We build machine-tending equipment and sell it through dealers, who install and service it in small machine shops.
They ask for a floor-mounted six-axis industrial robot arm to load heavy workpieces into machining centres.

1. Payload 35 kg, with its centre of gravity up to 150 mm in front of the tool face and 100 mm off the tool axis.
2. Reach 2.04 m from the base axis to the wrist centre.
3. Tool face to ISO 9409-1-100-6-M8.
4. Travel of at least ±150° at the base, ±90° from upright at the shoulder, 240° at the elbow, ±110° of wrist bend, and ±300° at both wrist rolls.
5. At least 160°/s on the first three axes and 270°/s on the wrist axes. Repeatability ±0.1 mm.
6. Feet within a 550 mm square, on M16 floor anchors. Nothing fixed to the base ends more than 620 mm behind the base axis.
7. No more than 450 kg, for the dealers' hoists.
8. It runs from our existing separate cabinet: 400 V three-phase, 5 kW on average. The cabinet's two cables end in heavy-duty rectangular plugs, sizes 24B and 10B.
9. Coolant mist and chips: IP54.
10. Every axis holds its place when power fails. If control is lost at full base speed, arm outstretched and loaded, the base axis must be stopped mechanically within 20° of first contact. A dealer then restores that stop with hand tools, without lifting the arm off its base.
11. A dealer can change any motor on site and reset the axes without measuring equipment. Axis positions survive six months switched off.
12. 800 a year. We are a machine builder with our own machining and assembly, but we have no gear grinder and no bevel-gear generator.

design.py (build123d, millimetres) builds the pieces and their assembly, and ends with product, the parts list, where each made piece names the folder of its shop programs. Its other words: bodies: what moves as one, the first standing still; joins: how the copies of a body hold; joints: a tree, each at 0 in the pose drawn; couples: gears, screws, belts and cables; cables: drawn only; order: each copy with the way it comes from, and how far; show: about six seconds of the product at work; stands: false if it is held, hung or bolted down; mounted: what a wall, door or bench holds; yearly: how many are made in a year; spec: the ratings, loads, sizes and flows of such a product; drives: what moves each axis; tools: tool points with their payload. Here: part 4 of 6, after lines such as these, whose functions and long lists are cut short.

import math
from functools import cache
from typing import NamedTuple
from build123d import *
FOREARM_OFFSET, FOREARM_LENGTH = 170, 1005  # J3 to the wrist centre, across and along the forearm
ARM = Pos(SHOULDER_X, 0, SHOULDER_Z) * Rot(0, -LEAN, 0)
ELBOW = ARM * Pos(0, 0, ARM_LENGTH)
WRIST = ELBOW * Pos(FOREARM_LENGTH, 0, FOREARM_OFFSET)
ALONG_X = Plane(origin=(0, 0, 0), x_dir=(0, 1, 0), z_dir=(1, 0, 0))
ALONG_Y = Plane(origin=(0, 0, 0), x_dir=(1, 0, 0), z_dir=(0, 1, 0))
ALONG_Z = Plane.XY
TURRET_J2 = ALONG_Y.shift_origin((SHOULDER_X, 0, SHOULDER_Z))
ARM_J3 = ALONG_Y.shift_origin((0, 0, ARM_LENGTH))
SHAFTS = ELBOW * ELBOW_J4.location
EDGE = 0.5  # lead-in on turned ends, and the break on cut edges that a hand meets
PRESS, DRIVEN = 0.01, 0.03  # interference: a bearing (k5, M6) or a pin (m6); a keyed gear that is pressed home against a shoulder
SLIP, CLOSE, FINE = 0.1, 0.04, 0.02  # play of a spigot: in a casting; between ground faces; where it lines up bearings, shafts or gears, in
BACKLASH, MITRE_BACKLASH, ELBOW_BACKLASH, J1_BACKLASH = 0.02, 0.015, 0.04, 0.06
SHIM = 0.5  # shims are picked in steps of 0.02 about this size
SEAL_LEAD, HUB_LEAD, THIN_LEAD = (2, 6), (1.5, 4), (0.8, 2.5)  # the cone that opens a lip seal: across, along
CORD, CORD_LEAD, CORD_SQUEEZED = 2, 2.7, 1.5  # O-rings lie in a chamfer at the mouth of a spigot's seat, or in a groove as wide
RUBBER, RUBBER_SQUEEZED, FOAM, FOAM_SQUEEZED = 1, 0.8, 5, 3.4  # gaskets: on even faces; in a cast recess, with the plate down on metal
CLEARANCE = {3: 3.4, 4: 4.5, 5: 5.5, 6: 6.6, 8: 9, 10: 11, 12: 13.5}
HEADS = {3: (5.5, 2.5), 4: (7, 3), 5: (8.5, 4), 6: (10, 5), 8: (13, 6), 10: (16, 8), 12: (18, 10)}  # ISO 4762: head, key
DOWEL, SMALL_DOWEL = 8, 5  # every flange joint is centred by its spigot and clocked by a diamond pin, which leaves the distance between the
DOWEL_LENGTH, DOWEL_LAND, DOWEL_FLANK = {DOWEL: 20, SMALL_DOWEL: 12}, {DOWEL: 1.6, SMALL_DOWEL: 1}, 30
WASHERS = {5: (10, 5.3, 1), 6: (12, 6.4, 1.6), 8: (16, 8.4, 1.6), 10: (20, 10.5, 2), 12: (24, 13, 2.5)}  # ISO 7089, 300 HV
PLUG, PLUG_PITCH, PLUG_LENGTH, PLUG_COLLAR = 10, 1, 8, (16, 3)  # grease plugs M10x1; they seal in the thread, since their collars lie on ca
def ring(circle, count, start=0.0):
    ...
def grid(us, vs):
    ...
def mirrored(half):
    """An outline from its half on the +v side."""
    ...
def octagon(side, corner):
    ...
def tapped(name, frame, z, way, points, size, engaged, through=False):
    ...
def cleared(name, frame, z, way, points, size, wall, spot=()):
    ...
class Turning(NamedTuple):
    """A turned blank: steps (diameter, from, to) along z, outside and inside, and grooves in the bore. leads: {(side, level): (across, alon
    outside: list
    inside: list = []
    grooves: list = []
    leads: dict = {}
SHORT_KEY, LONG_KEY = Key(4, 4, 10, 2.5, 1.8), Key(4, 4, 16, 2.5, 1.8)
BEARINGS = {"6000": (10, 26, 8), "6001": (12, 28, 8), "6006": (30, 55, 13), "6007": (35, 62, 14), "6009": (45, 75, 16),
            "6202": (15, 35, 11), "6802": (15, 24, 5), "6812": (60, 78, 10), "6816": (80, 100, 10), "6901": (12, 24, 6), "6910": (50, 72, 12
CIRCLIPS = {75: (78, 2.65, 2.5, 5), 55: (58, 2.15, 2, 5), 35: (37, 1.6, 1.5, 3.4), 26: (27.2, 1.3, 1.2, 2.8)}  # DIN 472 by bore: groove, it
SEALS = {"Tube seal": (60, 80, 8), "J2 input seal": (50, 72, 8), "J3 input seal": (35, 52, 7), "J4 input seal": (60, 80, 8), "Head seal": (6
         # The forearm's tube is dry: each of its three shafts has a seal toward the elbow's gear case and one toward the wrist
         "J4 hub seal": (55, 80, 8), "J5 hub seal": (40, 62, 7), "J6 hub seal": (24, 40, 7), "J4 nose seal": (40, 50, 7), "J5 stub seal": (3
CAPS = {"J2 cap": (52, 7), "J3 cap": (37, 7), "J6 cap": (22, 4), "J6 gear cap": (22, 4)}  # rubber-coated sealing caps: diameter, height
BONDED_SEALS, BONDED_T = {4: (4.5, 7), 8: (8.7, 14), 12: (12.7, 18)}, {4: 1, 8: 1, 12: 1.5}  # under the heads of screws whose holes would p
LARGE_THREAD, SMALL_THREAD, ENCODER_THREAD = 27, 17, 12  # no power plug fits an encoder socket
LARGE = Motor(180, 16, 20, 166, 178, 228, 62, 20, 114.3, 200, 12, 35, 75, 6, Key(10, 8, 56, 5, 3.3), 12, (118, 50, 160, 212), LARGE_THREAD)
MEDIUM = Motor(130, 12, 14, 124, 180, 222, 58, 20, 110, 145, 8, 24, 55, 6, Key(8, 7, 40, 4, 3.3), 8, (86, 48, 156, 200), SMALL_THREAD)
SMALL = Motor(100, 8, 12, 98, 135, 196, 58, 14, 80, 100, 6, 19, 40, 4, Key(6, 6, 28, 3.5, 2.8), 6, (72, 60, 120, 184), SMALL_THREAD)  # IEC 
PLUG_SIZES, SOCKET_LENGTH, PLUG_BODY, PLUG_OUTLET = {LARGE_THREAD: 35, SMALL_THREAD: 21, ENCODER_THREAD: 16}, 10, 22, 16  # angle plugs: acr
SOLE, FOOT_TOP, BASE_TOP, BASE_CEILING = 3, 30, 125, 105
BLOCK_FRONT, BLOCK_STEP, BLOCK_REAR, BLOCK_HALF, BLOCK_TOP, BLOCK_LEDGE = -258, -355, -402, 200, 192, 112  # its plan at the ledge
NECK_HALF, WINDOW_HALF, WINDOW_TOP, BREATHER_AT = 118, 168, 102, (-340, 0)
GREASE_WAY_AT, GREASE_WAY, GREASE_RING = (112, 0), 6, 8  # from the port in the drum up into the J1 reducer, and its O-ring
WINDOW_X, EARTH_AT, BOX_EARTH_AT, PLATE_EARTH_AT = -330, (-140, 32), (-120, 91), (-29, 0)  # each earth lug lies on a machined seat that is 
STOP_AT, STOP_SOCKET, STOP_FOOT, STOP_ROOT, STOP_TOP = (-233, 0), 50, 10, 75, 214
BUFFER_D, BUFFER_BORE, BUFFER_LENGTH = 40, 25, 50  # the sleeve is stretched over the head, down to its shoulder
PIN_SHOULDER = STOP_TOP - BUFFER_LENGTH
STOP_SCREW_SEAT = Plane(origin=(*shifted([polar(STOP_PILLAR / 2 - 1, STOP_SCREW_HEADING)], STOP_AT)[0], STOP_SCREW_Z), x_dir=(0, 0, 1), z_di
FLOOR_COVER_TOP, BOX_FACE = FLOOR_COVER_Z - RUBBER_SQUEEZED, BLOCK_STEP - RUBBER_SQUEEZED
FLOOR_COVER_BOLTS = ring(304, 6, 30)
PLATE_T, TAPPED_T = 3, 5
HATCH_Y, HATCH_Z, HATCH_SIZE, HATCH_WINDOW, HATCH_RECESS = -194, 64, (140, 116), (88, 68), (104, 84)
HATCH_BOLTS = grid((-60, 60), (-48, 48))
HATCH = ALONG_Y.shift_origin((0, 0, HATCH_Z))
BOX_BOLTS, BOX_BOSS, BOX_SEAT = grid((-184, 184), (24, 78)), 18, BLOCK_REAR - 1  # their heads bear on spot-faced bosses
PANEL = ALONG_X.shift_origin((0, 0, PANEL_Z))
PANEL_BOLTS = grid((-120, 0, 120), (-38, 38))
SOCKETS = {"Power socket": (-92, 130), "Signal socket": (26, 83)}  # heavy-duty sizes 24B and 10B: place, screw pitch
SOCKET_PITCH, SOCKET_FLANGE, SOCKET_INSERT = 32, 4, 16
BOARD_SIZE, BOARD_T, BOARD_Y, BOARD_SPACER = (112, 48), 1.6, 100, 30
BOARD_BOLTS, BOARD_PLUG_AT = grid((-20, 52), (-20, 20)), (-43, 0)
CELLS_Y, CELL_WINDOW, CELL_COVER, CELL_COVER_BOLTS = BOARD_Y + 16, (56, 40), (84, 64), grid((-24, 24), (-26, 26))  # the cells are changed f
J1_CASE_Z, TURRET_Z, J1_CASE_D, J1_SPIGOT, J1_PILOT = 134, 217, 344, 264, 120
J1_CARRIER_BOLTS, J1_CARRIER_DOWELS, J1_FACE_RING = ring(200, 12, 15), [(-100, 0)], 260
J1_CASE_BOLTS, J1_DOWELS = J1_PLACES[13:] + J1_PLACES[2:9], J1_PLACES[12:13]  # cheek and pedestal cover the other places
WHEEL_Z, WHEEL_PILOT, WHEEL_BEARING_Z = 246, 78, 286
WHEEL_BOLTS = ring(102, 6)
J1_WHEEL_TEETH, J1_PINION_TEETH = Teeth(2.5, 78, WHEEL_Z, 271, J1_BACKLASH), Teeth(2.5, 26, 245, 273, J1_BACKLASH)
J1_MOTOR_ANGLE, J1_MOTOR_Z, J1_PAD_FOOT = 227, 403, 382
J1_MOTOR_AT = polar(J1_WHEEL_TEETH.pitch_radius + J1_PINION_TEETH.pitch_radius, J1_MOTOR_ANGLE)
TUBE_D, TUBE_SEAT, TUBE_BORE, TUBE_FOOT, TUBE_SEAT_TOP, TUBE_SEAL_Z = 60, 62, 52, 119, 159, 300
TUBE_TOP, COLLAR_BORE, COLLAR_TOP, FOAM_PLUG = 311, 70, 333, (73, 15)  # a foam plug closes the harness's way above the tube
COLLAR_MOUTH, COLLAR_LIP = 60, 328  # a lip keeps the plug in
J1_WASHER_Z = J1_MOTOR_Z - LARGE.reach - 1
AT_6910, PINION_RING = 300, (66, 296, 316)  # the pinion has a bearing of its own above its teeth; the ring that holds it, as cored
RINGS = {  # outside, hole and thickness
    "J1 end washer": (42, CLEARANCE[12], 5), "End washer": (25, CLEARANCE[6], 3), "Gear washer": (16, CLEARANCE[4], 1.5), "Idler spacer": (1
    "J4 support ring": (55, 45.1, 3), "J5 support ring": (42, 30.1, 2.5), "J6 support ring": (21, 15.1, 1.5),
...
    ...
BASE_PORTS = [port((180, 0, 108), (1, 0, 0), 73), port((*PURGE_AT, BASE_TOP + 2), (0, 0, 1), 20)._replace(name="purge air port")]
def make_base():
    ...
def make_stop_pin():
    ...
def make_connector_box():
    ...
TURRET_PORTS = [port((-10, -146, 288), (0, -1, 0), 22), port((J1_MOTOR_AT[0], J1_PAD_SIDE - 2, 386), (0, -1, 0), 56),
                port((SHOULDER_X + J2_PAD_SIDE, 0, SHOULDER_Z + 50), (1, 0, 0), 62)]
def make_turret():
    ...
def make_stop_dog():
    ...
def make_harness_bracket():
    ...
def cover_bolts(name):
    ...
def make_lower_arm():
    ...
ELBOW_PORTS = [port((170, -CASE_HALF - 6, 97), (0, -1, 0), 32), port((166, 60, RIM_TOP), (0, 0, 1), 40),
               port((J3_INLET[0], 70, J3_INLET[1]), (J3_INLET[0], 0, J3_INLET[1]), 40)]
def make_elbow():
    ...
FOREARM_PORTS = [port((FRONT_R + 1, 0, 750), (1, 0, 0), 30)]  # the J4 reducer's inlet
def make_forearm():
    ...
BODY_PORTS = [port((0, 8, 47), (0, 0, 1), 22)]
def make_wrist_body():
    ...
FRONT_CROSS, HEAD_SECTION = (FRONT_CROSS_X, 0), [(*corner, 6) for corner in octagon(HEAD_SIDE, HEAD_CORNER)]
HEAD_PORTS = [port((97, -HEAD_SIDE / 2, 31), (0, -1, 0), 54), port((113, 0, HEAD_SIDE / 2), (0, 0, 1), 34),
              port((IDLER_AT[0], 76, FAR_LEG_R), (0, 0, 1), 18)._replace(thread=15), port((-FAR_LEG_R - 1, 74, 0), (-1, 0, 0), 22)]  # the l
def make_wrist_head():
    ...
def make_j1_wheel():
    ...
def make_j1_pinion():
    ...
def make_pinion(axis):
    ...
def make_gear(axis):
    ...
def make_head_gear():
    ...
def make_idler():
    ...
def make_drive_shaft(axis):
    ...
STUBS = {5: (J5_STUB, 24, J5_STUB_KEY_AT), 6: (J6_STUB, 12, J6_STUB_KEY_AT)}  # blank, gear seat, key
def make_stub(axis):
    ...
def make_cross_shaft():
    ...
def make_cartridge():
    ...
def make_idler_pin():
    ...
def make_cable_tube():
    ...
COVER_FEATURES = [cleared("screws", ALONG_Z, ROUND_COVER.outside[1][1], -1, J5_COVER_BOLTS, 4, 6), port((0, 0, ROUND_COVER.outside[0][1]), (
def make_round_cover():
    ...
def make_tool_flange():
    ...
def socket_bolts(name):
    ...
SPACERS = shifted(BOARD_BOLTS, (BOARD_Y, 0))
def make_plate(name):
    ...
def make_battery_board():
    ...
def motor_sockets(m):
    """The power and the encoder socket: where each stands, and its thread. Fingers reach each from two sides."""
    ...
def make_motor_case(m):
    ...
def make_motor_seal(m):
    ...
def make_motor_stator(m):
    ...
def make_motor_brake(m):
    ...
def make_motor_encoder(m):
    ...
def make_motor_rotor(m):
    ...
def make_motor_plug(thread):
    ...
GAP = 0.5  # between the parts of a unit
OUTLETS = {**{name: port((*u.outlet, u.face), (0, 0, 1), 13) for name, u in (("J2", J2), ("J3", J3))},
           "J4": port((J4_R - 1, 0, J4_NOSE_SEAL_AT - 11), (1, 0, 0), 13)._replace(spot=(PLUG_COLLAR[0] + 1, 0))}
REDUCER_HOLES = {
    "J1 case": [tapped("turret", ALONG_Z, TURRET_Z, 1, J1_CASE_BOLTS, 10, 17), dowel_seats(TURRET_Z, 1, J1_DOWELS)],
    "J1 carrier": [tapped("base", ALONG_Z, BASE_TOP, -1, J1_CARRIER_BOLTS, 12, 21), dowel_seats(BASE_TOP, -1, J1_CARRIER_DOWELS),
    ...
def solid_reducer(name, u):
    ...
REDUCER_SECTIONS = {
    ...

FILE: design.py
    **solid_reducer("J2", J2), **solid_reducer("J3", J3),
    "J4 case": [(52 + GAP, J4_BACK), (J4_SPIGOT / 2 - 1, J4_BACK), ((J4_SPIGOT - SLIP) / 2, J4_BACK + 1), ((J4_SPIGOT - SLIP) / 2, FOREARM_END), (FRONT_R, FOREARM_END), (FRONT_R, J4_FLANGE_TOP, 1),
                (J4_R, J4_FLANGE_TOP), (J4_R, J4_SEAM, 1), (52 + GAP, J4_SEAM)],
    "J4 carrier": [(28 + GAP, J4_BACK + 1), (52, J4_BACK + 1), (52, J4_SEAM + GAP), (J4_R, J4_SEAM + GAP, 1), (J4_R, J4_FACE, 1), (31 - SLIP / 2, J4_FACE), (31 - SLIP / 2, J4_SPIGOT_END, 0.5), (26 + EDGE, J4_SPIGOT_END),
                   (26, J4_SPIGOT_END - EDGE), (26, J5_STUB_SEAL_AT), (25 + EDGE, J5_STUB_SEAL_AT), (25, J5_STUB_SEAL_AT - EDGE), (25, J4_NOSE_SEAL_AT - 7), (23.5, J4_NOSE_SEAL_AT - 7),
                   (23.5, 830 + GAP), (32 + GAP, 830 + GAP), (32 + GAP, 770 - GAP), (28 + GAP, 770 - GAP)],
    "J4 input": [(21.7, SPLINES[4].start + 1), (23.5, SPLINES[4].start), (24, J4_SEAL_Z - 3), (30 - SEAL_LEAD[0], J4_SEAL_Z - 3), (30, J4_SEAL_Z - 3 + SEAL_LEAD[1]), (30, J4_BACK - 2), (28, J4_BACK - 2), (28, 770),
                 (32, 770), (32, 830), (20, 830), (20, J4_NOSE - THIN_LEAD[1]), (20 - THIN_LEAD[0], J4_NOSE), (18, J4_NOSE), (18, SPLINES[4].end + 2), (21.7, SPLINES[4].end + 2)],

    "J5 case": [(55 + GAP, -LEG_IN - 2), (J5_SPIGOT / 2 - 1, -LEG_IN - 2), ((J5_SPIGOT - SLIP) / 2, -LEG_IN - 3), ((J5_SPIGOT - SLIP) / 2, J5_SEAT), (J5_FLANGE_R, J5_SEAT), (J5_FLANGE_R, J5_FLANGE_TOP, 1),
                (J5_BODY_R, J5_FLANGE_TOP), (J5_BODY_R, J5_TOP), (COVER_SPIGOT / 2 + CORD_LEAD, J5_TOP), (COVER_SPIGOT / 2 + CORD_LEAD, J5_TOP + CORD_SQUEEZED),
                (COVER_SPIGOT / 2, J5_TOP + CORD_SQUEEZED), (COVER_SPIGOT / 2, J5_TOP + 3.5), (10 + GAP, J5_TOP + 3.5), (10 + GAP, J5_WEB), (55 + GAP, J5_WEB)],
    "J5 carrier": [(22 + GAP, -BODY_HALF + 6), ((J5_PILOT - FINE) / 2, -BODY_HALF + 6, 0.5), ((J5_PILOT - FINE) / 2, -BODY_HALF), (49, -BODY_HALF), (49, -LEG_IN - 2), (55, -LEG_IN - 2), (55, J5_WEB + GAP),
                   (16 + GAP, J5_WEB + GAP), (16 + GAP, -LARGE_MITRE_BACK - 1), (22 + GAP, -LARGE_MITRE_BACK - 1)],
    "J5 input": [(0, J5_TOP + 3), (10, J5_TOP + 3), (10, J5_WEB + GAP), (16, J5_WEB + GAP), (16, -LARGE_MITRE_BACK), (12, -LARGE_MITRE_BACK), (12, -24, 0.5), (0, -24)],
    "J6 case": [(10 + GAP, 111), (20, 111), (20, 120), ((J6_PILOT - FINE) / 2, 120, 1), ((J6_PILOT - FINE) / 2, HEAD_FRONT), (J6_R, HEAD_FRONT), (J6_R, J6_FACE - 2, 1), (58 + GAP, J6_FACE - 2),
                (58 + GAP, 146 - GAP), (44 + GAP, 146 - GAP), (44 + GAP, 128 - GAP), (10 + GAP, 128 - GAP)],
    "J6 carrier": [(10 + GAP, 128), (44, 128), (44, 146), (58, 146), (58, J6_FACE), (15 - CLOSE / 2, J6_FACE), (15 - CLOSE / 2, J6_FACE + 3, 0.5), (13.5, J6_FACE + 3),
                   *[(r, J6_CAP_SEAT_Z + CAPS["J6 cap"][1]) for r in (13.5, CAPS["J6 cap"][0] / 2)], (CAPS["J6 cap"][0] / 2, J6_CAP_SEAT_Z), (10 + GAP, J6_CAP_SEAT_Z)],
    "J6 input": [(0, FRONT_CROSS_X + 12), (6 + PRESS / 2, FRONT_CROSS_X + 12, 0.5), (6 + PRESS / 2, FRONT_CROSS_X + SMALL_MITRE_BACK), (10, FRONT_CROSS_X + SMALL_MITRE_BACK), (10, 146), (0, 146)],
}


MAIN_BEARINGS = {  # ball circle's radius, ball's radius, the rows' levels; the balls are drawn with the carrier
    "J1": (126, 8, (152, 201)), "J2": (110, 7, (50, 108)), "J3": (76, 6, (102, 153)), "J4": (52, 4, (770, 810)), "J5": (55, 4, (-57, -87)), "J6": (44, 4, (137,))}


def make_reducer_part(name):
    axis, role = name.split()
    circle, ball, rows = MAIN_BEARINGS[axis]
    with BuildPart() as part:
        spun(REDUCER_SECTIONS[name])
        if name == "J6 case":
            prism(octagon(HEAD_SIDE, HEAD_CORNER), ALONG_Z, HEAD_FRONT, J6_FLANGE_TOP)
            disc(2 * (44 + GAP), 128 - GAP, J6_FLANGE_TOP, mode=Mode.SUBTRACT)
            disc(2 * (10 + GAP), HEAD_FRONT, J6_FLANGE_TOP, mode=Mode.SUBTRACT)
        if role != "input":
            with Locations(*[(0, 0, z) for z in rows]):
                Torus(circle, ball) if role == "carrier" else Torus(circle, ball + 0.1, mode=Mode.SUBTRACT)
        if name in ("J2 input", "J3 input"):
            u = J2 if name == "J2 input" else J3
            keyway(u.motor.key, u.motor.shaft, u.motor_y, u.motor_y + u.motor.reach + 2)
        if name == "J4 input":
            prism(spline_socket(SPLINES[4]), ALONG_Z, SPLINES[4].start, SPLINES[4].end + 2, Mode.SUBTRACT)
        if name == "J5 input":
            key_on(SHORT_KEY, 24, J5_INPUT_KEY_AT, Mode.SUBTRACT)
        if name == "J6 input":
            key_on(SHORT_KEY, 12, J6_INPUT_KEY_AT, Mode.SUBTRACT)
        machine(REDUCER_HOLES.get(name, []))
    return part.part


# ---------------------------------------------------------------- bought: standard parts
def make_mitre_gear(teeth, bore, hub, back, face, relief=()):
    """A straight mitre gear with its apex at the origin and its hub toward +z. relief: a groove in which the keyway ends, at its levels along the forearm."""
    r, m, s = teeth.pitch_radius, teeth.module, math.sqrt(0.5)
    toe = 1 - face * s / r
    cone = [(q * s, r - (q - r / s) * s, half / s) for q, half in flank(teeth, MITRE_BACKLASH, 1.05, r / s)]  # on the back cone: radius, level, half angle
    tip, root = (r + m * s, r - m * s), (r - 1.25 * m * s, r + 1.25 * m * s)
    heel = (hub / 2, 2 * r - hub / 2)
    with BuildPart() as gear:
        loft([toothed(teeth.count, [(q * z / level, half) for q, level, half in cone], z) for z in (0.9 * toe * tip[1], root[1] + 0.5)], ruled=True)
        spun([(0, toe * root[1]), (toe * root[0], toe * root[1]), (toe * tip[0], toe * tip[1]), tip, (root[0] - 0.3, root[1] + 0.3), (0, root[1] + 0.3)], mode=Mode.INTERSECT)
        spun([(0, root[1]), (root[0] - 0.4, root[1]), heel, (hub / 2, back - 1), (bore / 2 + 2, back - 1), (bore / 2 + 2, back), (0, back)] if bore < 20 else
             [(0, root[1]), (root[0] - 0.4, root[1]), heel, (hub / 2, back), (0, back)])
        spun([(0, 0), (bore / 2, 0), (bore / 2, back - EDGE), (bore / 2 + EDGE, back), (0, back)], mode=Mode.SUBTRACT)
        if relief:
            disc(relief[0], FOREARM_LENGTH - relief[2], FOREARM_LENGTH - relief[1], mode=Mode.SUBTRACT)
        keyway(SHORT_KEY, bore, FOREARM_LENGTH - relief[1] if relief else 0, back)
    return gear.part


def bearing_split(size):
    d, outside, _ = BEARINGS[size]
    return (d + 0.32 * (outside - d)) / 2, (outside - 0.3 * (outside - d)) / 2


def ball_row(size, play=0.0, mode=Mode.ADD):
    d, outside, width = BEARINGS[size]
    with Locations((0, 0, width / 2)):
        Torus((d + outside) / 4, 0.14 * (outside - d) + play, mode=mode)


def make_bearing_inner(size):
    (d, _, width), (land, _) = BEARINGS[size], bearing_split(size)
    with BuildPart() as inner:
        spun([(d / 2, 0, 0.4), (land, 0), (land, width), (d / 2, width, 0.4)])
        ball_row(size, 0.02, Mode.SUBTRACT)
    return inner.part


def make_bearing_outer(size):
    """The outer ring with its balls and seals."""
    (_, outside, width), (land, lip) = BEARINGS[size], bearing_split(size)
    with BuildPart() as outer:
        spun([(land + 0.02, 0.3), (lip, 0.3), (lip, 0), (outside / 2, 0, 0.4), (outside / 2, width, 0.4), (lip, width), (lip, width - 0.3), (land + 0.02, width - 0.3)])
        ball_row(size)
    return outer.part


def lip_seal(d, outside, w, back=0, way=1):
    r, rim = d / 2, outside / 2
    k = min(1, (rim - r) / 5.5)  # a narrow seal has a thinner case and lip
    section = [(r + 1.5 * k, 0), (rim, 0, 0.5), (rim, w, 0.5), (rim - 2 * k, w), (rim - 2 * k, 2 * k), (r + 2.4 * k, 2 * k), (r + 2.8 * k, w - 0.5), (r + 1.6 * k, w - 0.5), (r, 0.72 * w), (r + 1.4 * k, 2 * k)]
    spun([(radius, back + way * level, *rounded) for radius, level, *rounded in section])


def make_seal(name):
    d, outside, width = SEALS[name]
    with BuildPart() as seal:
        lip_seal(d, outside + DRIVEN, width)
    return seal.part


def make_o_ring(bore):
    with BuildPart() as o_ring:
        Torus((bore + CORD) / 2, CORD / 2)
    return o_ring.part


def make_screw(size, length):
    """ISO 4762; the head bears on z = 0."""
    (head, key), r = HEADS[size], size / 2
    with BuildPart() as screw:
        spun([(0, -length), (r - 0.5, -length), (r, 0.5 - length), (r, 0), (head / 2, 0), (head / 2, 0.9 * size), (head / 2 - 0.1 * size, size), (0, size)])
        prism(ring(key / math.cos(math.pi / 6), 6), ALONG_Z, 0.45 * size, size, Mode.SUBTRACT)
    return screw.part


def make_button_screw(size, length):
    """ISO 7380; the head bears on z = 0."""
    r, head, height = size / 2, 0.95 * size, 0.55 * size
    with BuildPart() as screw:
        spun([(0, -length), (r - 0.5, -length), (r, 0.5 - length), (r, 0), (head, 0), (head, 0.15 * height), (0.8 * head, 0.7 * height, 2), (0.4 * head, height), (0, height)])
        prism(ring(2.5 / math.cos(math.pi / 6), 6), ALONG_Z, 0.4 * height, height, Mode.SUBTRACT)
    return screw.part


def make_washer(name):
    outside, hole, thickness = RINGS[name]
    with BuildPart() as washer:
        spun(rectangle(hole / 2, 0, outside / 2, thickness))
    return washer.part


def make_bonded_seal(size):
    bore, outside = BONDED_SEALS[size]
    with BuildPart() as seal:
        spun(rectangle(bore / 2, 0, outside / 2, BONDED_T[size]))
    return seal.part


LUG_T, LUG_WIDTH, LUG_TUBE, LUG_END = 1.7, 8.5, 4.8, 15.75


def make_earth_lug():
    """A ring terminal for 4 mm2 and M5; the lead leaves along +x."""
    half = LUG_WIDTH / 2
    with BuildPart() as lug:
        prism(mirrored([(LUG_END - 6, 2), (half, half), (-half, half, 4)]), ALONG_Z, 0, LUG_T)
        disc(LUG_TUBE, LUG_END - 7, LUG_END, ALONG_X, (0, LUG_TUBE / 2 + 0.05))
        disc(5.3, 0, LUG_T, mode=Mode.SUBTRACT)
    return lug.part


def make_breather():
    with BuildPart() as breather:
        spun([(0, -PLUG_LENGTH), (PLUG / 2, -PLUG_LENGTH), (PLUG / 2, 0), (14, 0), (14, 14, 2), (0, 14)])
        prism(ring(32 / math.cos(math.pi / 6), 6), ALONG_Z, 0, 7)
    return breather.part


# Each motor's power and encoder cable: diameter, and place in the bundle. The lower arm's earth lead lies in the middle
BUNDLE = {1: [(11, (11.8, 11.8)), (6, (-10.2, 10.2))], 2: [(11, (-11.8, -11.8)), (6, (10.2, -10.2))], 3: [(9, (-4.8, 4.8)), (6, (-10.9, -0.5))],
          4: [(8, (-4.6, -4.6)), (6, (0, -10.8))], 5: [(8, (4.6, 4.6)), (6, (10.8, 0))], 6: [(8, (4.6, -4.6)), (6, (0.5, 10.9))]}
EARTH_LEAD = 4


def make_foam_plug():
    """As it lies round the cables; x runs across the bundle."""
    d, height = FOAM_PLUG
    with BuildPart() as plug:
        with BuildSketch():
            Circle(d / 2)
            for size, at in [(EARTH_LEAD, (0, 0)), *[core for pair in BUNDLE.values() for core in pair]]:
                with Locations(at):
                    Circle(size / 2, mode=Mode.SUBTRACT)
        extrude(amount=height)
    return plug.part


def make_key(key):
    with BuildPart() as part:
        with BuildSketch():
            SlotOverall(key.length, key.width)
        extrude(amount=key.height)
        chamfer(edges_at(part, 2, 0) + edges_at(part, 2, key.height), 0.2)
    return part.part


def make_dowel(size):
    """A diamond pin: its round half is pressed in, and the other bears on two lands, toward +y and -y."""
    length, r, head, land = DOWEL_LENGTH[size], (size + PRESS) / 2, (size - FINE) / 2, DOWEL_LAND[size] / 2
    waist = land + r * math.tan(math.radians(DOWEL_FLANK))
    with BuildPart() as dowel:
        spun([(0, 0), (r - EDGE, 0), (r, EDGE), (r, length / 2), (head, length / 2), (head, length - 3 * EDGE), (head - EDGE, length), (0, length)])
        for way in (1, -1):
            prism(mirrored([(way * size, r), (way * land, r), (way * waist, 0)]), ALONG_Z, length / 2, length + 1, Mode.SUBTRACT)
    return dowel.part


def make_circlip(bore):
    groove, _, thickness, breadth = CIRCLIPS[bore]
    with BuildPart() as clip:
        spun(rectangle(groove / 2 - breadth, 0, groove / 2, thickness))
        prism(rectangle(0, -bore / 10, groove, bore / 10), ALONG_Z, 0, thickness, Mode.SUBTRACT)
    return clip.part


def make_grease_plug():
    with BuildPart() as plug:
        turn_blank(Turning([(PLUG, -PLUG_LENGTH, 0), (PLUG_COLLAR[0], 0, PLUG_COLLAR[1])]))
        prism(ring(5 / math.cos(math.pi / 6), 6), ALONG_Z, -2, PLUG_COLLAR[1], Mode.SUBTRACT)
    return plug.part


def make_seal_cap(name):
    d, height = CAPS[name]
    r = d / 2
    with BuildPart() as cap:
        spun([(r - 1.5, 0), (r, 0, 0.5), (r, height, 0.5), (0, height), (0, height - 1.5), (r - 1.5, height - 1.5)])
    return cap.part


def clip_centre(name):
    """The middle of a clip's loop, from its screw; the harness runs along y."""
    r = CLIPS[name] / 2 + CLIP_BAND
    return (-r - 5, 0, r)


def make_clip(name):
    x, _, r = clip_centre(name)
    half = CLIP_WIDTH / 2
    with BuildPart() as clip:
        disc(2 * r, -half, half, ALONG_Y, (x, -r))
        prism([(x + 1, -half), (CLIP_EAR, -half, 5), (CLIP_EAR, half, 5), (x + 1, half)], ALONG_Z, 0, 2 * CLIP_BAND)
        disc(CLIPS[name], -half, half, ALONG_Y, (x, -r), Mode.SUBTRACT)
        disc(CLEARANCE[5], 0, 2 * CLIP_BAND, mode=Mode.SUBTRACT)
    return clip.part


def make_buffer():
    with BuildPart() as buffer:
        spun([(BUFFER_BORE / 2, PIN_SHOULDER), (BUFFER_D / 2, PIN_SHOULDER), (BUFFER_D / 2, STOP_TOP, 3), (BUFFER_BORE / 2, STOP_TOP)])
    return buffer.part


def make_grommet():
    r, lip = GROMMET_HOLE / 2, GROMMET_HOLE / 2 + 3
    with BuildPart() as grommet:
        spun([(GROMMET_BORE / 2, -2, 1.5), (lip, -2), (lip, 0), (r, 0), (r, PLATE_T), (lip, PLATE_T), (lip, PLATE_T + 2), (GROMMET_BORE / 2, PLATE_T + 2, 1.5)])
    return grommet.part


def make_socket(name):
    """A heavy-duty panel socket with its insert; the flange bears on z = 0."""
    _, pitch = SOCKETS[name]
    with BuildPart() as socket:
        prism(centred((pitch + 10, 43), 3), ALONG_Z, 0, SOCKET_FLANGE)
        prism(centred((pitch - 10, 41), 4), ALONG_Z, SOCKET_FLANGE, 28)
        prism(centred((pitch - 17, 34), 2), ALONG_Z, 14, 28, Mode.SUBTRACT)
        prism(centred((pitch - 20, 33), 2), ALONG_Z, -SOCKET_INSERT, 0)
        with BuildSketch(Plane.XY.offset(14)):
            with GridLocations(10, 10, int(pitch / 10) - 3, 3):
                Circle(1.25)
        extrude(amount=9)
        machine([cleared("screws", ALONG_Z, 0, -1, grid((-pitch / 2, pitch / 2), (-SOCKET_PITCH / 2, SOCKET_PITCH / 2)), 4, SOCKET_FLANGE)])
    return socket.part


SPACER_THREAD = tapped("board screw", ALONG_Z, BOARD_SPACER, 1, [(0, 0)], 3, 7)


def make_spacer():
    with BuildPart() as spacer:
        prism(ring(5.5 / math.cos(math.pi / 6), 6), ALONG_Z, 0, BOARD_SPACER)
        disc(3, -TAPPED_T, 0)
        machine([SPACER_THREAD])
    return spacer.part


# ---------------------------------------------------------------- where the pieces sit
FLIP = Rot(180, 0, 0)
SHOULDER = TURRET_J2.location  # axis frames in the product: z along the axis
ARM_FOOT, ARM_TOP, ELBOW_HUB = ARM * ALONG_Y.location, ARM * ARM_J3.location, ELBOW * ALONG_Y.location
CROSS, TOOL = WRIST * ALONG_Y.location, WRIST * ALONG_X.location
FRONT = CROSS * Pos(*FRONT_CROSS)
APEX = SHAFTS * Pos(0, 0, FOREARM_LENGTH)
J1_MOTOR, J2_MOTOR, J3_MOTOR = Pos(*J1_MOTOR_AT, J1_MOTOR_Z), SHOULDER * Pos(0, 0, J2.motor_y) * Rot(0, 0, 90) * FLIP, ELBOW_HUB * Pos(0, 0, J3.motor_y) * Rot(0, 0, 90) * FLIP
WRIST_MOTORS = {n: SHAFTS * Pos(*at, CASE_REAR) * FLIP for n, at in MOTOR_AT.items()}
MOTORS = {1: (LARGE, J1_MOTOR * Rot(0, 0, 180)), 2: (LARGE, J2_MOTOR), 3: (MEDIUM, J3_MOTOR), **{n: (SMALL, at) for n, at in WRIST_MOTORS.items()}}


def meshed(teeth, turn, toward, mate, mate_toward):
    """The turn that puts a mate's gap where the first gear has a tooth; toward: where each touches the other."""
    phase = (toward - turn) * teeth.count / 360
    return (mate_toward - (0.5 - phase) * 360 / mate.count) % (360 / mate.count)


J1_PINION_TURN = meshed(J1_WHEEL_TEETH, 0, J1_MOTOR_ANGLE, J1_PINION_TEETH, J1_MOTOR_ANGLE + 180)
J5_INPUT_TURN = meshed(LARGE_MITRE, 0, 180, LARGE_MITRE, 180)
CROSS_TURN = meshed(SMALL_MITRE, 0, 0, SMALL_MITRE, 180)
IDLER_TURN = meshed(HEAD_TEETH, CROSS_TURN, IDLER_ANGLE, HEAD_TEETH, IDLER_ANGLE + 180)
FRONT_TURN = meshed(HEAD_TEETH, IDLER_TURN, -IDLER_ANGLE, HEAD_TEETH, 180 - IDLER_ANGLE)
J6_INPUT_TURN = meshed(SMALL_MITRE, FRONT_TURN, 0, SMALL_MITRE, 0)
J1_PINION_AT = Pos(*J1_MOTOR_AT) * Rot(0, 0, J1_PINION_TURN)
PINION_AT = {n: SHAFTS * Pos(*MOTOR_AT[n]) * Rot(0, 0, meshed(GEAR_TEETH[n], 0, angle, PINION_TEETH[n], angle + 180)) for n, angle in MOTOR_ANGLE.items()}
ROTORS = {1: J1_PINION_AT * Pos(0, 0, J1_MOTOR_Z), 2: J2_MOTOR, 3: J3_MOTOR, **{n: at * Pos(0, 0, CASE_REAR) * FLIP for n, at in PINION_AT.items()}}
CROSS_SHAFTS = (CROSS * Rot(0, 0, CROSS_TURN), FRONT * Rot(0, 0, FRONT_TURN))
J5_INPUT, J6_INPUT = CROSS * Rot(0, 0, -J5_INPUT_TURN), TOOL * Rot(0, 0, J6_INPUT_TURN)
PANEL_OUT = PANEL.location * Pos(0, 0, BLOCK_REAR - TAPPED_T)
BOARD_AT = PANEL.location * Pos(BOARD_Y, 0, BLOCK_REAR + BOARD_SPACER + BOARD_T) * FLIP  # its cells face the plate
SOCKET_AT = {name: PANEL_OUT * Pos(y, 0, -RUBBER_SQUEEZED) * FLIP for name, (y, _) in SOCKETS.items()}
CELLS_AT = PANEL_OUT * Pos(CELLS_Y, 0) * FLIP
BRACKET = Pos(*BRACKET_AT, TURRET_TOP) * Rot(0, 0, 180)
ELBOW_BRACKET = ELBOW * Plane((CASE_REAR + 2, *ELBOW_BRACKET_AT), (0, 1, 0), (-1, 0, 0)).location
ARM_INSIDE = ARM_FOOT * Pos(0, 0, ARM_OUT - ARM_WALL)
CLIP_PLACES = {  # the body that carries them, their screws' length, and where they sit
    "Base": ("base", 10, [BASE_CLIP_SEAT.location]), "Collar": ("turret", 10, [COLLAR_CLIP_SEAT.location]), "Turret": ("turret", 8, [Pos(*BRACKET_AT, TURRET_TOP + BRACKET_CLIP_Z) * Rot(0, 90, 0)]),
    "Elbow": ("elbow", 10, [ELBOW * Pos(*ELBOW_CLIP_AT, RIM_TOP) * Rot(0, 0, ELBOW_CLIP_HEADING)]), "Arm": ("arm", 10, [ARM_INSIDE * Pos(*at) * FLIP for at in ARM_CLIPS]),
    "Rear": ("elbow", 8, [ELBOW_BRACKET * Plane((0, 0, BRACKET_CLIP_Z), (0, 1, 0), (-1, 0, 0)).location]),
    "Lead": ("elbow", 10, [ELBOW * Plane(LEAD_CLIP_AT, (0, 1, 0), (-1, 0, 0)).location])}
CLIP_AT = {name: places for name, (*_, places) in CLIP_PLACES.items()}
EARTH_SEATS = {  # the body, the screw's length, and the seat
    "Base": ("base", 12, ALONG_X.location * Pos(*EARTH_AT, BLOCK_STEP) * Rot(0, 0, 90) * FLIP), "Arm": ("arm", 12, ARM_FOOT * Pos(*ARM_EARTH, ARM_EARTH_Y) * Rot(0, 0, 90) * FLIP),
    "Box": ("base", 12, ALONG_X.location * Pos(*BOX_EARTH_AT, BOX_FACE)), "Plate": ("base", 8, PANEL.location * Pos(*PLATE_EARTH_AT, BLOCK_REAR) * Rot(0, 0, 45))}
EARTH_LUGS = {name: seat * Pos(0, 0, RINGS["Serrated washer"][2]) for name, (*_, seat) in EARTH_SEATS.items()}
IDLER_AXIS = CROSS * Pos(*IDLER_AT)
LARGE_MITRES, SMALL_MITRES = [APEX * FLIP, J5_INPUT * FLIP], [APEX * FLIP, *CROSS_SHAFTS, J6_INPUT * Pos(0, 0, FRONT_CROSS_X)]
SUNK, BEDDED = CORD_SQUEEZED / 2, (RUBBER - RUBBER_SQUEEZED) / 2  # seals are drawn free, in the middle of their gaps
O_RINGS = {  # bore, and where each lies
    "Grease way O-ring": (GREASE_RING, [Pos(*GREASE_WAY_AT, BASE_TOP - SUNK)]), "J1 carrier O-ring": (J1_FACE_RING, [Pos(0, 0, BASE_TOP + SUNK)]),
    "J1 O-ring": (J1_SPIGOT, [Pos(0, 0, TURRET_Z + CORD / 2)]),
    "J1 motor O-ring": (LARGE.o_ring, [J1_MOTOR * Pos(0, 0, -SUNK)]), "J2 O-ring": (J2.body, [SHOULDER * Pos(0, 0, J2.seat - CORD / 2)]),
    "J3 O-ring": (J3.body, [ELBOW_HUB * Pos(0, 0, J3.seat - CORD / 2)]), "Wrist motor O-ring": (SMALL.o_ring, [at * Pos(0, 0, -SUNK) for at in WRIST_MOTORS.values()]),
    "Root O-ring": (ROOT_PILOT, [SHAFTS * Pos(0, 0, ROOT_X - CORD / 2)]), "J4 O-ring": (J4_SPIGOT, [SHAFTS * Pos(0, 0, FOREARM_END - CORD / 2)]),
    "J4 carrier O-ring": (BEARINGS["6007"][1], [SHAFTS * Pos(0, 0, J4_FACE + CORD / 2)]), "J5 O-ring": (J5_SPIGOT, [CROSS * Pos(0, 0, J5_SEAT + CORD / 2)]),
    "J5 carrier O-ring": (J5_PILOT, [CROSS * Pos(0, 0, CORD / 2 - BODY_HALF)]), "Cover O-ring": (COVER_SPIGOT, [CROSS * Pos(0, 0, J5_TOP + SUNK)]),
    "Cartridge O-ring": (CARTRIDGE_SPIGOT, [CROSS * Pos(0, 0, BODY_HALF - CORD / 2)]), "J6 O-ring": (J6_PILOT, [TOOL * Pos(0, 0, HEAD_FRONT - CORD / 2)])}

PORTS = [("base", Pos(), BASE_PORTS), ("turret", Pos(), TURRET_PORTS), ("elbow", ELBOW, ELBOW_PORTS), ("elbow", SHAFTS, FOREARM_PORTS), ("wrist", WRIST, BODY_PORTS),
         ("head", WRIST, HEAD_PORTS), ("head", CROSS, COVER_FEATURES[1:]), ("wrist", SHAFTS, [OUTLETS["J4"]]), ("arm", ARM_FOOT, [OUTLETS["J2"]]), ("arm", ARM_TOP, [OUTLETS["J3"]])]
PLUGS = [(body, link * p.frame.location) for body, link, ports in PORTS for p in ports]
MOTOR_PLUGS = {thread: [(n, at * seat.location) for n, (m, at) in MOTORS.items() for seat, size in motor_sockets(m) if size == thread] for thread in PLUG_SIZES}


class Screws(NamedTuple):
    size: int
    length: int
    body: str
    places: list
    finish: str = "blackened steel"
    standard: str = "ISO4762"


def seats(frame, z, way, points):
    return [frame * Pos(u, v, z) * (FLIP if way < 0 else Pos()) for u, v in points]


WHITE, DARK = "#f1f0ee paint", "#38383b paint"
SCREWS = {  # class 12.9; those that hold neither a cover nor an earth lug are set with thread locker
    "J1 carrier bolt": Screws(12, 40, "base", seats(Pos(), BASE_CEILING + 1, -1, J1_CARRIER_BOLTS)),
    "Stop pin screw": Screws(8, 20, "base", [STOP_SCREW_SEAT.location]),
    "Floor cover screw": Screws(5, 10, "base", seats(Pos(), FLOOR_COVER_TOP - PLATE_T, -1, FLOOR_COVER_BOLTS)),
    "Base plate screw": Screws(6, 14, "base", seats(HATCH.location, HATCH_Y - PLATE_T - WASHERS[6][2], -1, HATCH_BOLTS)),
    "Box screw": Screws(8, 60, "base", seats(ALONG_X.location, BOX_SEAT, -1, BOX_BOLTS)),
    "Connector plate screw": Screws(5, 12, "base", seats(PANEL_OUT, 0, -1, PANEL_BOLTS)),
    "Battery cover screw": Screws(4, 10, "base", seats(CELLS_AT, RUBBER_SQUEEZED + PLATE_T + BONDED_T[4], 1, CELL_COVER_BOLTS)),
    "Socket screw": Screws(4, 10, "base", seats(PANEL_OUT, -RUBBER_SQUEEZED - SOCKET_FLANGE - BONDED_T[4], -1, [p for name in SOCKETS for p in socket_bolts(name)])),
    "Board screw": Screws(3, 8, "base", seats(BOARD_AT, 0, -1, BOARD_BOLTS)),
    "Wheel screw": Screws(8, 40, "J1 input", seats(Pos(), J1_WHEEL_TEETH.end, 1, WHEEL_BOLTS)),
    "Turret bolt": Screws(10, 50, "turret", seats(Pos(), TURRET_SEAT, 1, J1_CASE_BOLTS), WHITE),
    "Dog screw": Screws(8, 35, "turret", seats(Pos(), TURRET_Z - DOG_FOOT, -1, DOG_BOLTS), WHITE),
    "Trip screw": Screws(8, 16, "turret", seats(Pos(), DOG_Z, -1, TRIP_SCREW), WHITE),
    "Bracket screw": Screws(6, 12, "turret", seats(BRACKET, TAPPED_T, 1, BRACKET_BOLTS)),
    "Elbow bracket screw": Screws(6, 16, "elbow", seats(ELBOW_BRACKET, TAPPED_T, 1, BRACKET_BOLTS)),
    **{f"{name} clip screw": Screws(5, length, body, [place * Pos(0, 0, 2 * CLIP_BAND) for place in places]) for name, (body, length, places) in CLIP_PLACES.items()},
    **{f"{name} earth screw": Screws(5, length, body, [EARTH_LUGS[name] * Pos(0, 0, LUG_T)], "zinc steel") for name, (body, length, _) in EARTH_SEATS.items()},
    "J2 input bolt": Screws(12, 45, "J2 rotor", seats(SHOULDER, J2.bolt_seat + BONDED_T[12], 1, [(0, 0)])),
    "J3 input bolt": Screws(8, 35, "J3 rotor", seats(ELBOW_HUB, J3.bolt_seat + BONDED_T[8], 1, [(0, 0)])),
    "Accessory screw": Screws(4, 6, "elbow", seats(ELBOW_HUB, -CASE_HALF, -1, SIDE_SCREWS), WHITE),
    "Stop plate screw": Screws(6, 14, "turret", seats(STOP_FACE.location, STOP_PLATE_T + WASHERS[6][2], 1, STOP_BOLTS), WHITE),
    "J1 motor screw": Screws(12, 35, "turret", seats(J1_MOTOR, LARGE.flange, 1, LARGE.bolts)),
    "J1 end screw": Screws(12, 30, "J1 rotor", seats(J1_PINION_AT, J1_WASHER_Z - RINGS["J1 end washer"][2], -1, [(0, 0)])),
    "J2 case bolt": Screws(12, 35, "turret", seats(SHOULDER, J2.flange_top, 1, J2.case_bolts), WHITE),
    "J2 motor screw": Screws(12, 35, "turret", seats(J2_MOTOR, LARGE.flange, 1, LARGE.bolts)),
    "J2 carrier bolt": Screws(12, 40, "arm", seats(ARM_FOOT, J2_FLOOR + WASHERS[12][2], 1, J2.carrier_bolts)),
    "J3 carrier bolt": Screws(10, 35, "arm", seats(ARM_TOP, J3_FLOOR + WASHERS[10][2], 1, J3.carrier_bolts)),
    "Arm cover screw": Screws(5, 12, "arm", [p for name, (frame, *_) in ARM_COVERS.items() for p in seats(ARM * frame.location, COVER_Y + PLATE_T, 1, cover_bolts(name))], WHITE),
    "J3 case bolt": Screws(10, 40, "elbow", seats(ELBOW_HUB, J3.flange_top, 1, J3.case_bolts)),
    "J3 motor screw": Screws(8, 30, "elbow", seats(J3_MOTOR, MEDIUM.flange, 1, MEDIUM.bolts)),
    "Elbow plate screw": Screws(6, 14, "elbow", seats(ELBOW * LID.location, LID_X + PLATE_T + WASHERS[6][2], 1, LID_BOLTS)),
    "Wrist motor screw": Screws(SMALL.screw, 25, "elbow", [p for at in WRIST_MOTORS.values() for p in seats(at, SMALL.flange, 1, SMALL.bolts)]),
    **{f"J{n} end screw": Screws(6, 16, f"J{n} rotor", seats(at, PINION_WASHER + RINGS["End washer"][2], 1, [(0, 0)])) for n, at in PINION_AT.items()},
    "Forearm screw": Screws(8, 30, "elbow", seats(SHAFTS, ROOT_TOP + WASHERS[8][2], 1, ROOT_BOLTS), WHITE),
    "J4 case screw": Screws(6, 25, "elbow", seats(SHAFTS, J4_FLANGE_TOP, 1, J4_CASE_BOLTS), WHITE),
    "J4 carrier screw": Screws(5, 25, "wrist", seats(TOOL, BODY_BACK + BODY_FLANGE + WASHERS[5][2], 1, J4_CARRIER_BOLTS), WHITE),
    "J5 carrier bolt": Screws(8, 60, "wrist", seats(CROSS, J5_CARRIER_SEAT - BONDED_T[8], -1, J5_CARRIER_BOLTS)),
    "Body cartridge screw": Screws(4, 25, "wrist", seats(CROSS, CARTRIDGE_SEAT + BONDED_T[4], 1, CARTRIDGE_BOLTS)),
    "Head cartridge screw": Screws(4, 25, "head", seats(FRONT, CARTRIDGE_SEAT, 1, CARTRIDGE_BOLTS)),
    **{f"{name} gear screw": Screws(4, 10, f"{name.lower()} shaft", seats(frame, HEAD_TEETH.end + RINGS["Gear washer"][2], 1, [(0, 0)]), standard="ISO7380")
       for name, frame in zip(("Cross", "Front"), CROSS_SHAFTS)},
    "Retaining screw": Screws(4, 10, "head", seats(CROSS, GEAR_FLOOR + RINGS["Retaining washer"][2], 1, RETAINERS)),
    "J5 case screw": Screws(5, 35, "head", seats(CROSS, J5_FLANGE_TOP, -1, J5_CASE_BOLTS), WHITE),
    "Round cover screw": Screws(4, 12, "head", seats(CROSS, ROUND_COVER.outside[1][1], -1, J5_COVER_BOLTS), WHITE),
    "Gear cover screw": Screws(4, 10, "head", seats(CROSS, GEAR_COVER_Y + PLATE_T, 1, GEAR_COVER_BOLTS), WHITE),
    "J6 case screw": Screws(6, 30, "head", seats(TOOL, J6_FLANGE_TOP + WASHERS[6][2], 1, J6_CASE_BOLTS)),
    "Flange screw": Screws(5, 16, "flange", seats(TOOL, TOOL_SEAT, 1, TOOL_BOLTS)),
}
SEALED_SCREWS = ("J5 carrier bolt", "Body cartridge screw", "Socket screw", "Battery cover screw", "J2 input bolt", "J3 input bolt")
BONDED_PLACES = {size: [(name, place * Pos(0, 0, -BONDED_T[size])) for name in SEALED_SCREWS if SCREWS[name].size == size for place in SCREWS[name].places] for size in BONDED_SEALS}
WASHED_SCREWS = {"Washer M12": ["J2 carrier bolt"], "Washer M10": ["J3 carrier bolt"], "Washer M8": ["Forearm screw"], "Washer M5": ["J4 carrier screw"],
                 "Washer M6": ["Base plate screw", "Elbow plate screw", "J6 case screw"], "Stop plate washer": ["Stop plate screw"]}
WASHER_PLACES = {washer: [(name, place * Pos(0, 0, -WASHERS[SCREWS[name].size][2])) for name in names for place in SCREWS[name].places] for washer, names in WASHED_SCREWS.items()}
BEARING_PLACES = {  # size: where each stands, the body of its inner ring and that of its outer ring
    "6816": [(Pos(0, 0, WHEEL_BEARING_Z), "J1 input", "turret")],
    "6910": [(Pos(*J1_MOTOR_AT, AT_6910), "J1 rotor", "turret")],
    "6009": [(SHAFTS * Pos(0, 0, AT_6009), "J4 shaft", "elbow")],
    "6006": [(SHAFTS * Pos(0, 0, AT_6006), "J5 shaft", "J4 shaft")],
    "6202": [(SHAFTS * Pos(0, 0, AT_6202), "J6 shaft", "J5 shaft")],
    "6007": [(SHAFTS * Pos(0, 0, z), "J5 shaft", "wrist") for z in AT_6007],
    "6802": [(SHAFTS * Pos(0, 0, AT_6802), "J6 shaft", "J5 shaft")],
    "6901": [(SHAFTS * Pos(0, 0, AT_6901), "J6 shaft", "J5 shaft")],
    "6001": [(frame * Pos(0, 0, z), shaft, body) for frame, shaft, body in ((CROSS, "cross shaft", "wrist"), (FRONT, "front shaft", "head")) for z in AT_6001],
    "6812": [(CROSS * Pos(0, 0, AT_6812), "wrist", "head")],
    "6000": [(IDLER_AXIS * Pos(0, 0, AT_6000), "head", "idler")],
}
DOWELS = {  # by size: the piece that they are pressed into, its body, the joint's frame and level, the way that their heads point, and their places
    DOWEL: [("J1 case", "turret", Pos(), TURRET_Z, 1, J1_DOWELS), ("J2 carrier", "arm", ARM_FOOT, J2.face, 1, J2.dowels), ("J3 carrier", "arm", ARM_TOP, J3.face, 1, J3.dowels),
            ("J1 carrier", "base", Pos(), BASE_TOP, -1, J1_CARRIER_DOWELS), ("J2 case", "turret", SHOULDER, J2.seat, -1, J2.case_dowels),
            ("J3 case", "elbow", ELBOW_HUB, J3.seat, -1, J3.case_dowels), ("Tool flange", "flange", TOOL, J6_FACE, -1, FLANGE_DOWELS)],
    SMALL_DOWEL: [("Elbow", "elbow", SHAFTS, ROOT_X, 1, ROOT_DOWELS), ("J4 case", "elbow", SHAFTS, FOREARM_END, -1, J4_CASE_DOWELS), ("J4 carrier", "wrist", SHAFTS, J4_FACE, 1, J4_CARRIER_DOWELS),
                  ("J5 carrier", "wrist", CROSS, -BODY_HALF, 1, J5_CARRIER_DOWELS), ("J5 case", "head", CROSS, J5_SEAT, 1, J5_CASE_DOWELS), ("J6 case", "head", TOOL, HEAD_FRONT, -1, J6_CASE_DOWELS)]}
DOWEL_PLACES = {  # each pin's lands face round the joint's axis
    size: [(holder, body, seat * Rot(0, 0, way * math.degrees(math.atan2(v, u))) * Pos(0, 0, -DOWEL_LENGTH[size] / 2))
           for holder, body, frame, z, way, points in joints for (u, v), seat in zip(points, seats(frame, z, way, points))] for size, joints in DOWELS.items()}


def placed(part, places):
    return [place * part for place in places]


def screws(name):
    s = SCREWS[name]
    return placed((make_button_screw if s.standard == "ISO7380" else make_screw)(s.size, s.length), s.places)


def washers(name):
    return placed(make_washer(f"Washer M{SCREWS[WASHED_SCREWS[name][0]].size}"), [place for _, place in WASHER_PLACES[name]])


def dowels(size):
    return placed(make_dowel(size), [place for *_, place in DOWEL_PLACES[size]])


def rings(make, size):
    return placed(make(size), [place for place, *_ in BEARING_PLACES[size]])


def motor_parts(make, size):
    return placed(make(size), [ROTORS[n] if make is make_motor_rotor else at for n, (m, at) in MOTORS.items() if m is size])


def o_rings(name):
    bore, places = O_RINGS[name]
    return placed(make_o_ring(bore), places)


def key_place(frame, key, shaft, z):
    return frame * Pos(shaft / 2 - key.seat, 0, z) * Rot(0, 90, 0)


if __name__ == "__main__":
    assembly = Compound(children=[
        make_base(),  # Base-1
        make_connector_box(),  # Connector box-1
        ALONG_X.location * Pos(0, 0, BOX_FACE - BEDDED) * make_plate("Box gasket"),  # Box gasket-1
        Pos(0, 0, FLOOR_COVER_TOP - PLATE_T) * make_plate("Floor cover"),  # Floor cover-1
        Pos(0, 0, FLOOR_COVER_TOP - BEDDED) * make_plate("Floor gasket"),  # Floor gasket-1
        HATCH.location * Pos(0, 0, HATCH_Y - PLATE_T) * make_plate("Base plate"),  # Base plate-1
        HATCH.location * Pos(0, 0, HATCH_Y + (FOAM_SQUEEZED - FOAM) / 2) * make_plate("Hatch gasket"),  # Hatch gasket-1
        PANEL_OUT * make_plate("Connector plate"),  # Connector plate-1
        PANEL.location * Pos(0, 0, BLOCK_REAR + (FOAM_SQUEEZED - FOAM) / 2) * make_plate("Connector gasket"),  # Connector gasket-1
        CELLS_AT * Pos(0, 0, RUBBER_SQUEEZED) * make_plate("Battery cover"),  # Battery cover-1
        CELLS_AT * Pos(0, 0, -BEDDED) * make_plate("Battery gasket"),  # Battery gasket-1
        Pos(*BREATHER_AT, BLOCK_TOP) * make_breather(),  # Breather-1
        *placed(make_earth_lug(), EARTH_LUGS.values()),  # Earth lug
        *placed(make_washer("Serrated washer"), [seat for *_, seat in EARTH_SEATS.values()]),  # Serrated washer
        SOCKET_AT["Power socket"] * make_socket("Power socket"),  # Power socket-1
        SOCKET_AT["Signal socket"] * make_socket("Signal socket"),  # Signal socket-1
        PANEL_OUT * Pos(0, 0, BEDDED - RUBBER) * make_plate("Power socket gasket"),  # Power socket gasket-1
        PANEL_OUT * Pos(0, 0, BEDDED - RUBBER) * make_plate("Signal socket gasket"),  # Signal socket gasket-1
        *placed(make_spacer(), seats(PANEL_OUT, TAPPED_T, 1, SPACERS)),  # Board spacer
        BOARD_AT * make_battery_board(),  # Battery board-1
        Pos(*STOP_AT) * make_stop_pin(),  # Stop pin-1
        Pos(*STOP_AT) * make_buffer(),  # Stop buffer-1
        make_reducer_part("J1 carrier"),  # J1 carrier-1
        make_reducer_part("J1 case"),  # J1 case-1
        make_reducer_part("J1 input"),  # J1 input-1
        make_cable_tube(),  # Cable tube-1
        make_j1_wheel(),  # J1 wheel-1
        make_turret(),  # Turret-1
        Pos(0, 0, TUBE_SEAL_Z + SEALS["Tube seal"][2]) * FLIP * make_seal("Tube seal"),  # Tube seal-1
        Pos(0, 0, COLLAR_LIP - FOAM_PLUG[1]) * Rot(0, 0, 90) * make_foam_plug(),  # Foam plug-1
        make_stop_dog(),  # Stop dog-1
        STOP_FACE.location * make_plate("Stop plate"),  # Stop plate-1
        J1_PINION_AT * make_j1_pinion(),  # J1 pinion-1
        J1_PINION_AT * Pos(0, 0, J1_WASHER_Z) * FLIP * make_washer("J1 end washer"),  # J1 end washer-1
        SHOULDER * make_reducer_part("J2 case"),  # J2 case-1
        ARM_FOOT * make_reducer_part("J2 carrier"),  # J2 carrier-1
        SHOULDER * Rot(0, 0, 90) * make_reducer_part("J2 input"),  # J2 input-1
        SHOULDER * Pos(0, 0, J2.motor_y + 7) * make_seal("J2 input seal"),  # J2 input seal-1
        ARM_FOOT * Pos(0, 0, J2.face - J2.cap[1] - 1) * make_seal_cap("J2 cap"),  # J2 cap-1
        ARM_TOP * Pos(0, 0, J3.face - J3.cap[1] - 1) * make_seal_cap("J3 cap"),  # J3 cap-1
        *placed(make_harness_bracket(), [BRACKET, ELBOW_BRACKET]),  # Harness bracket
        *placed(make_clip("Trunk clip"), CLIP_AT["Base"] + CLIP_AT["Collar"]),  # Trunk clip
        *placed(make_clip("Harness clip"), CLIP_AT["Turret"] + CLIP_AT["Elbow"] + CLIP_AT["Arm"] + CLIP_AT["Rear"]),  # Harness clip
        CLIP_AT["Lead"][0] * make_clip("Lead clip"),  # Lead clip-1
        ARM * make_lower_arm(),  # Lower arm-1
        ARM_FOOT * Pos(0, 0, COVER_Y) * make_plate("Shoulder cover"),  # Shoulder cover-1
        ARM_TOP * Pos(0, 0, COVER_Y) * make_plate("Upper cover"),  # Upper cover-1
        *placed(make_grommet(), [frame * Pos(0, 0, COVER_Y) for frame in (ARM_FOOT, ARM_TOP)]),  # Grommet
        TOOL * Pos(0, 0, J6_CAP_SEAT_Z) * make_seal_cap("J6 cap"),  # J6 cap-1
        *dowels(DOWEL),  # Dowel
        *dowels(SMALL_DOWEL),  # Small dowel
        ELBOW_HUB * make_reducer_part("J3 case"),  # J3 case-1
        ARM_TOP * make_reducer_part("J3 carrier"),  # J3 carrier-1
        ELBOW_HUB * Rot(0, 0, 90) * make_reducer_part("J3 input"),  # J3 input-1
        ELBOW_HUB * Pos(0, 0, J3.motor_y + 7) * make_seal("J3 input seal"),  # J3 input seal-1
        ELBOW * make_elbow(),  # Elbow-1
        ELBOW * LID.location * Pos(0, 0, LID_X) * make_plate("Elbow plate"),  # Elbow plate-1
        SHAFTS * make_forearm(),  # Forearm-1
        SHAFTS * Pos(0, 0, AT_6009) * FLIP * make_circlip(75),  # Circlip-1
        SHAFTS * Pos(0, 0, AT_6006) * FLIP * make_circlip(55),  # J4 gear circlip-1
        SHAFTS * Pos(0, 0, AT_6202) * FLIP * make_circlip(35),  # J5 gear circlip-1
        SHAFTS * Pos(0, 0, SUPPORT_AT[4]) * make_washer("J4 support ring"),  # J4 support ring-1
        SHAFTS * Pos(0, 0, SUPPORT_AT[5]) * make_washer("J5 support ring"),  # J5 support ring-1
        SHAFTS * Pos(0, 0, SUPPORT_AT[6]) * make_washer("J6 support ring"),  # J6 support ring-1
        PINION_AT[4] * make_pinion(4),  # J4 pinion-1
        PINION_AT[5] * make_pinion(5),  # J5 pinion-1
        PINION_AT[6] * make_pinion(6),  # J6 pinion-1
        *placed(make_washer("End washer"), [at * Pos(0, 0, PINION_WASHER) for at in PINION_AT.values()]),  # End washer
        SHAFTS * make_gear(4),  # J4 gear-1
        SHAFTS * make_gear(5),  # J5 gear-1
        SHAFTS * make_gear(6),  # J6 gear-1
        SHAFTS * Pos(0, 0, HUB_SEATS[4][2]) * FLIP * make_seal("J4 hub seal"),  # J4 hub seal-1
        SHAFTS * Pos(0, 0, HUB_SEATS[5][2]) * FLIP * make_seal("J5 hub seal"),  # J5 hub seal-1
        SHAFTS * Pos(0, 0, HUB_SEATS[6][2]) * FLIP * make_seal("J6 hub seal"),  # J6 hub seal-1
        SHAFTS * Pos(0, 0, J6_CAP_SEAT[2]) * FLIP * make_seal_cap("J6 gear cap"),  # J6 gear cap-1

        SHAFTS * make_drive_shaft(4),  # J4 shaft-1
        SHAFTS * make_drive_shaft(5),  # J5 shaft-1
        SHAFTS * make_drive_shaft(6),  # J6 shaft-1
        *placed(make_key(LONG_KEY), [key_place(SHAFTS, LONG_KEY, GEARS[n].inside[-1][0], z) for n, z in SHAFT_KEY_AT.items()]),  # Long key
        SHAFTS * Pos(0, 0, J4_SEAL_Z) * make_seal("J4 input seal"),  # J4 input seal-1
        SHAFTS * make_reducer_part("J4 case"),  # J4 case-1
        SHAFTS * make_reducer_part("J4 carrier"),  # J4 carrier-1
        SHAFTS * make_reducer_part("J4 input"),  # J4 input-1
        SHAFTS * Pos(0, 0, J4_NOSE_SEAL_AT) * FLIP * make_seal("J4 nose seal"),  # J4 nose seal-1
        SHAFTS * Pos(0, 0, J5_STUB_SEAL_AT) * make_seal("J5 stub seal"),  # J5 stub seal-1
        SHAFTS * Pos(0, 0, J6_STUB_SEAL_AT) * make_seal("J6 stub seal"),  # J6 stub seal-1
        WRIST * make_wrist_body(),  # Wrist body-1
        SHAFTS * make_stub(5),  # J5 stub-1
        SHAFTS * make_stub(6),  # J6 stub-1
        *placed(make_key(SHORT_KEY), [*[key_place(SHAFTS, SHORT_KEY, seat, z) for _, seat, z in STUBS.values()],
                                      *[key_place(frame, SHORT_KEY, 12, z) for frame in CROSS_SHAFTS for z in CROSS_KEYS_AT],
                                      key_place(J5_INPUT, SHORT_KEY, 24, J5_INPUT_KEY_AT), key_place(J6_INPUT, SHORT_KEY, 12, J6_INPUT_KEY_AT)]),  # Short key
        *placed(make_mitre_gear(LARGE_MITRE, 24 - PRESS, 40, LARGE_MITRE_BACK - SHIM, 10, MITRE_RELIEF), LARGE_MITRES),  # Large mitre gear
        *placed(make_mitre_gear(SMALL_MITRE, 12, 22, SMALL_MITRE_BACK - SHIM, 6), SMALL_MITRES),  # Small mitre gear
        *placed(make_washer("Large mitre shim"), [apex * Pos(0, 0, LARGE_MITRE_BACK - SHIM) for apex in LARGE_MITRES]),  # Large mitre shim
        *placed(make_washer("Small mitre shim"), [apex * Pos(0, 0, SMALL_MITRE_BACK - SHIM) for apex in SMALL_MITRES]),  # Small mitre shim
        SHAFTS * Pos(0, 0, AT_6007[0] - SHIM) * make_washer("Stub shim"),  # Stub shim-1
        CROSS * make_reducer_part("J5 case"),  # J5 case-1
        CROSS * make_reducer_part("J5 carrier"),  # J5 carrier-1
        J5_INPUT * make_reducer_part("J5 input"),  # J5 input-1
        CROSS * make_round_cover(),  # Round cover-1
        WRIST * make_wrist_head(),  # Wrist head-1
        CROSS * Pos(0, 0, HEAD_SEAL_Y) * make_seal("Head seal"),  # Head seal-1
        *placed(make_washer("Retaining washer"), seats(CROSS, GEAR_FLOOR, 1, RETAINERS)),  # Retaining washer
        *placed(make_cartridge(), [CROSS, FRONT]),  # Cartridge
        *placed(make_cross_shaft(), CROSS_SHAFTS),  # Cross shaft
        *placed(make_head_gear(), CROSS_SHAFTS),  # Head gear
        *placed(make_washer("Gear washer"), [frame * Pos(0, 0, HEAD_TEETH.end) for frame in CROSS_SHAFTS]),  # Gear washer
        IDLER_AXIS * make_idler_pin(),  # Idler pin-1
        IDLER_AXIS * Rot(0, 0, IDLER_TURN) * make_idler(),  # Idler-1
        IDLER_AXIS * Pos(0, 0, GEAR_FLOOR) * make_washer("Idler spacer"),  # Idler spacer-1
        IDLER_AXIS * Pos(0, 0, AT_6000 + 8) * make_circlip(26),  # Idler circlip-1
        CROSS * Pos(0, 0, GEAR_COVER_Y) * make_plate("Gear cover"),  # Gear cover-1
        CROSS * Pos(0, 0, FAR_LEG_OUT - BEDDED) * make_plate("Gear gasket"),  # Gear gasket-1
        *placed(make_bonded_seal(4), [place for _, place in BONDED_PLACES[4]]),  # Bonded seal M4
        *placed(make_bonded_seal(8), [place for _, place in BONDED_PLACES[8]]),  # Bonded seal M8
        *placed(make_bonded_seal(12), [place for _, place in BONDED_PLACES[12]]),  # Bonded seal M12
        TOOL * make_reducer_part("J6 case"),  # J6 case-1
        TOOL * make_reducer_part("J6 carrier"),  # J6 carrier-1
        J6_INPUT * make_reducer_part("J6 input"),  # J6 input-1
        TOOL * make_tool_flange(),  # Tool flange-1
        *placed(make_grease_plug(), [place for _, place in PLUGS]),  # Grease plug
        *placed(make_motor_plug(LARGE_THREAD), [place for _, place in MOTOR_PLUGS[LARGE_THREAD]]),  # Large plug
        *placed(make_motor_plug(SMALL_THREAD), [place for _, place in MOTOR_PLUGS[SMALL_THREAD]]),  # Small plug
        *placed(make_motor_plug(ENCODER_THREAD), [place for _, place in MOTOR_PLUGS[ENCODER_THREAD]]),  # Encoder plug
        *motor_parts(make_motor_case, LARGE),  # Large motor case
        *motor_parts(make_motor_stator, LARGE),  # Large motor stator
        *motor_parts(make_motor_rotor, LARGE),  # Large motor rotor
        *motor_parts(make_motor_brake, LARGE),  # Large motor brake
        *motor_parts(make_motor_encoder, LARGE),  # Large motor encoder
        *motor_parts(make_motor_seal, LARGE),  # Large motor seal
        *motor_parts(make_motor_case, MEDIUM),  # Medium motor case
        *motor_parts(make_motor_stator, MEDIUM),  # Medium motor stator
        *motor_parts(make_motor_rotor, MEDIUM),  # Medium motor rotor
        *motor_parts(make_motor_brake, MEDIUM),  # Medium motor brake
        *motor_parts(make_motor_encoder, MEDIUM),  # Medium motor encoder
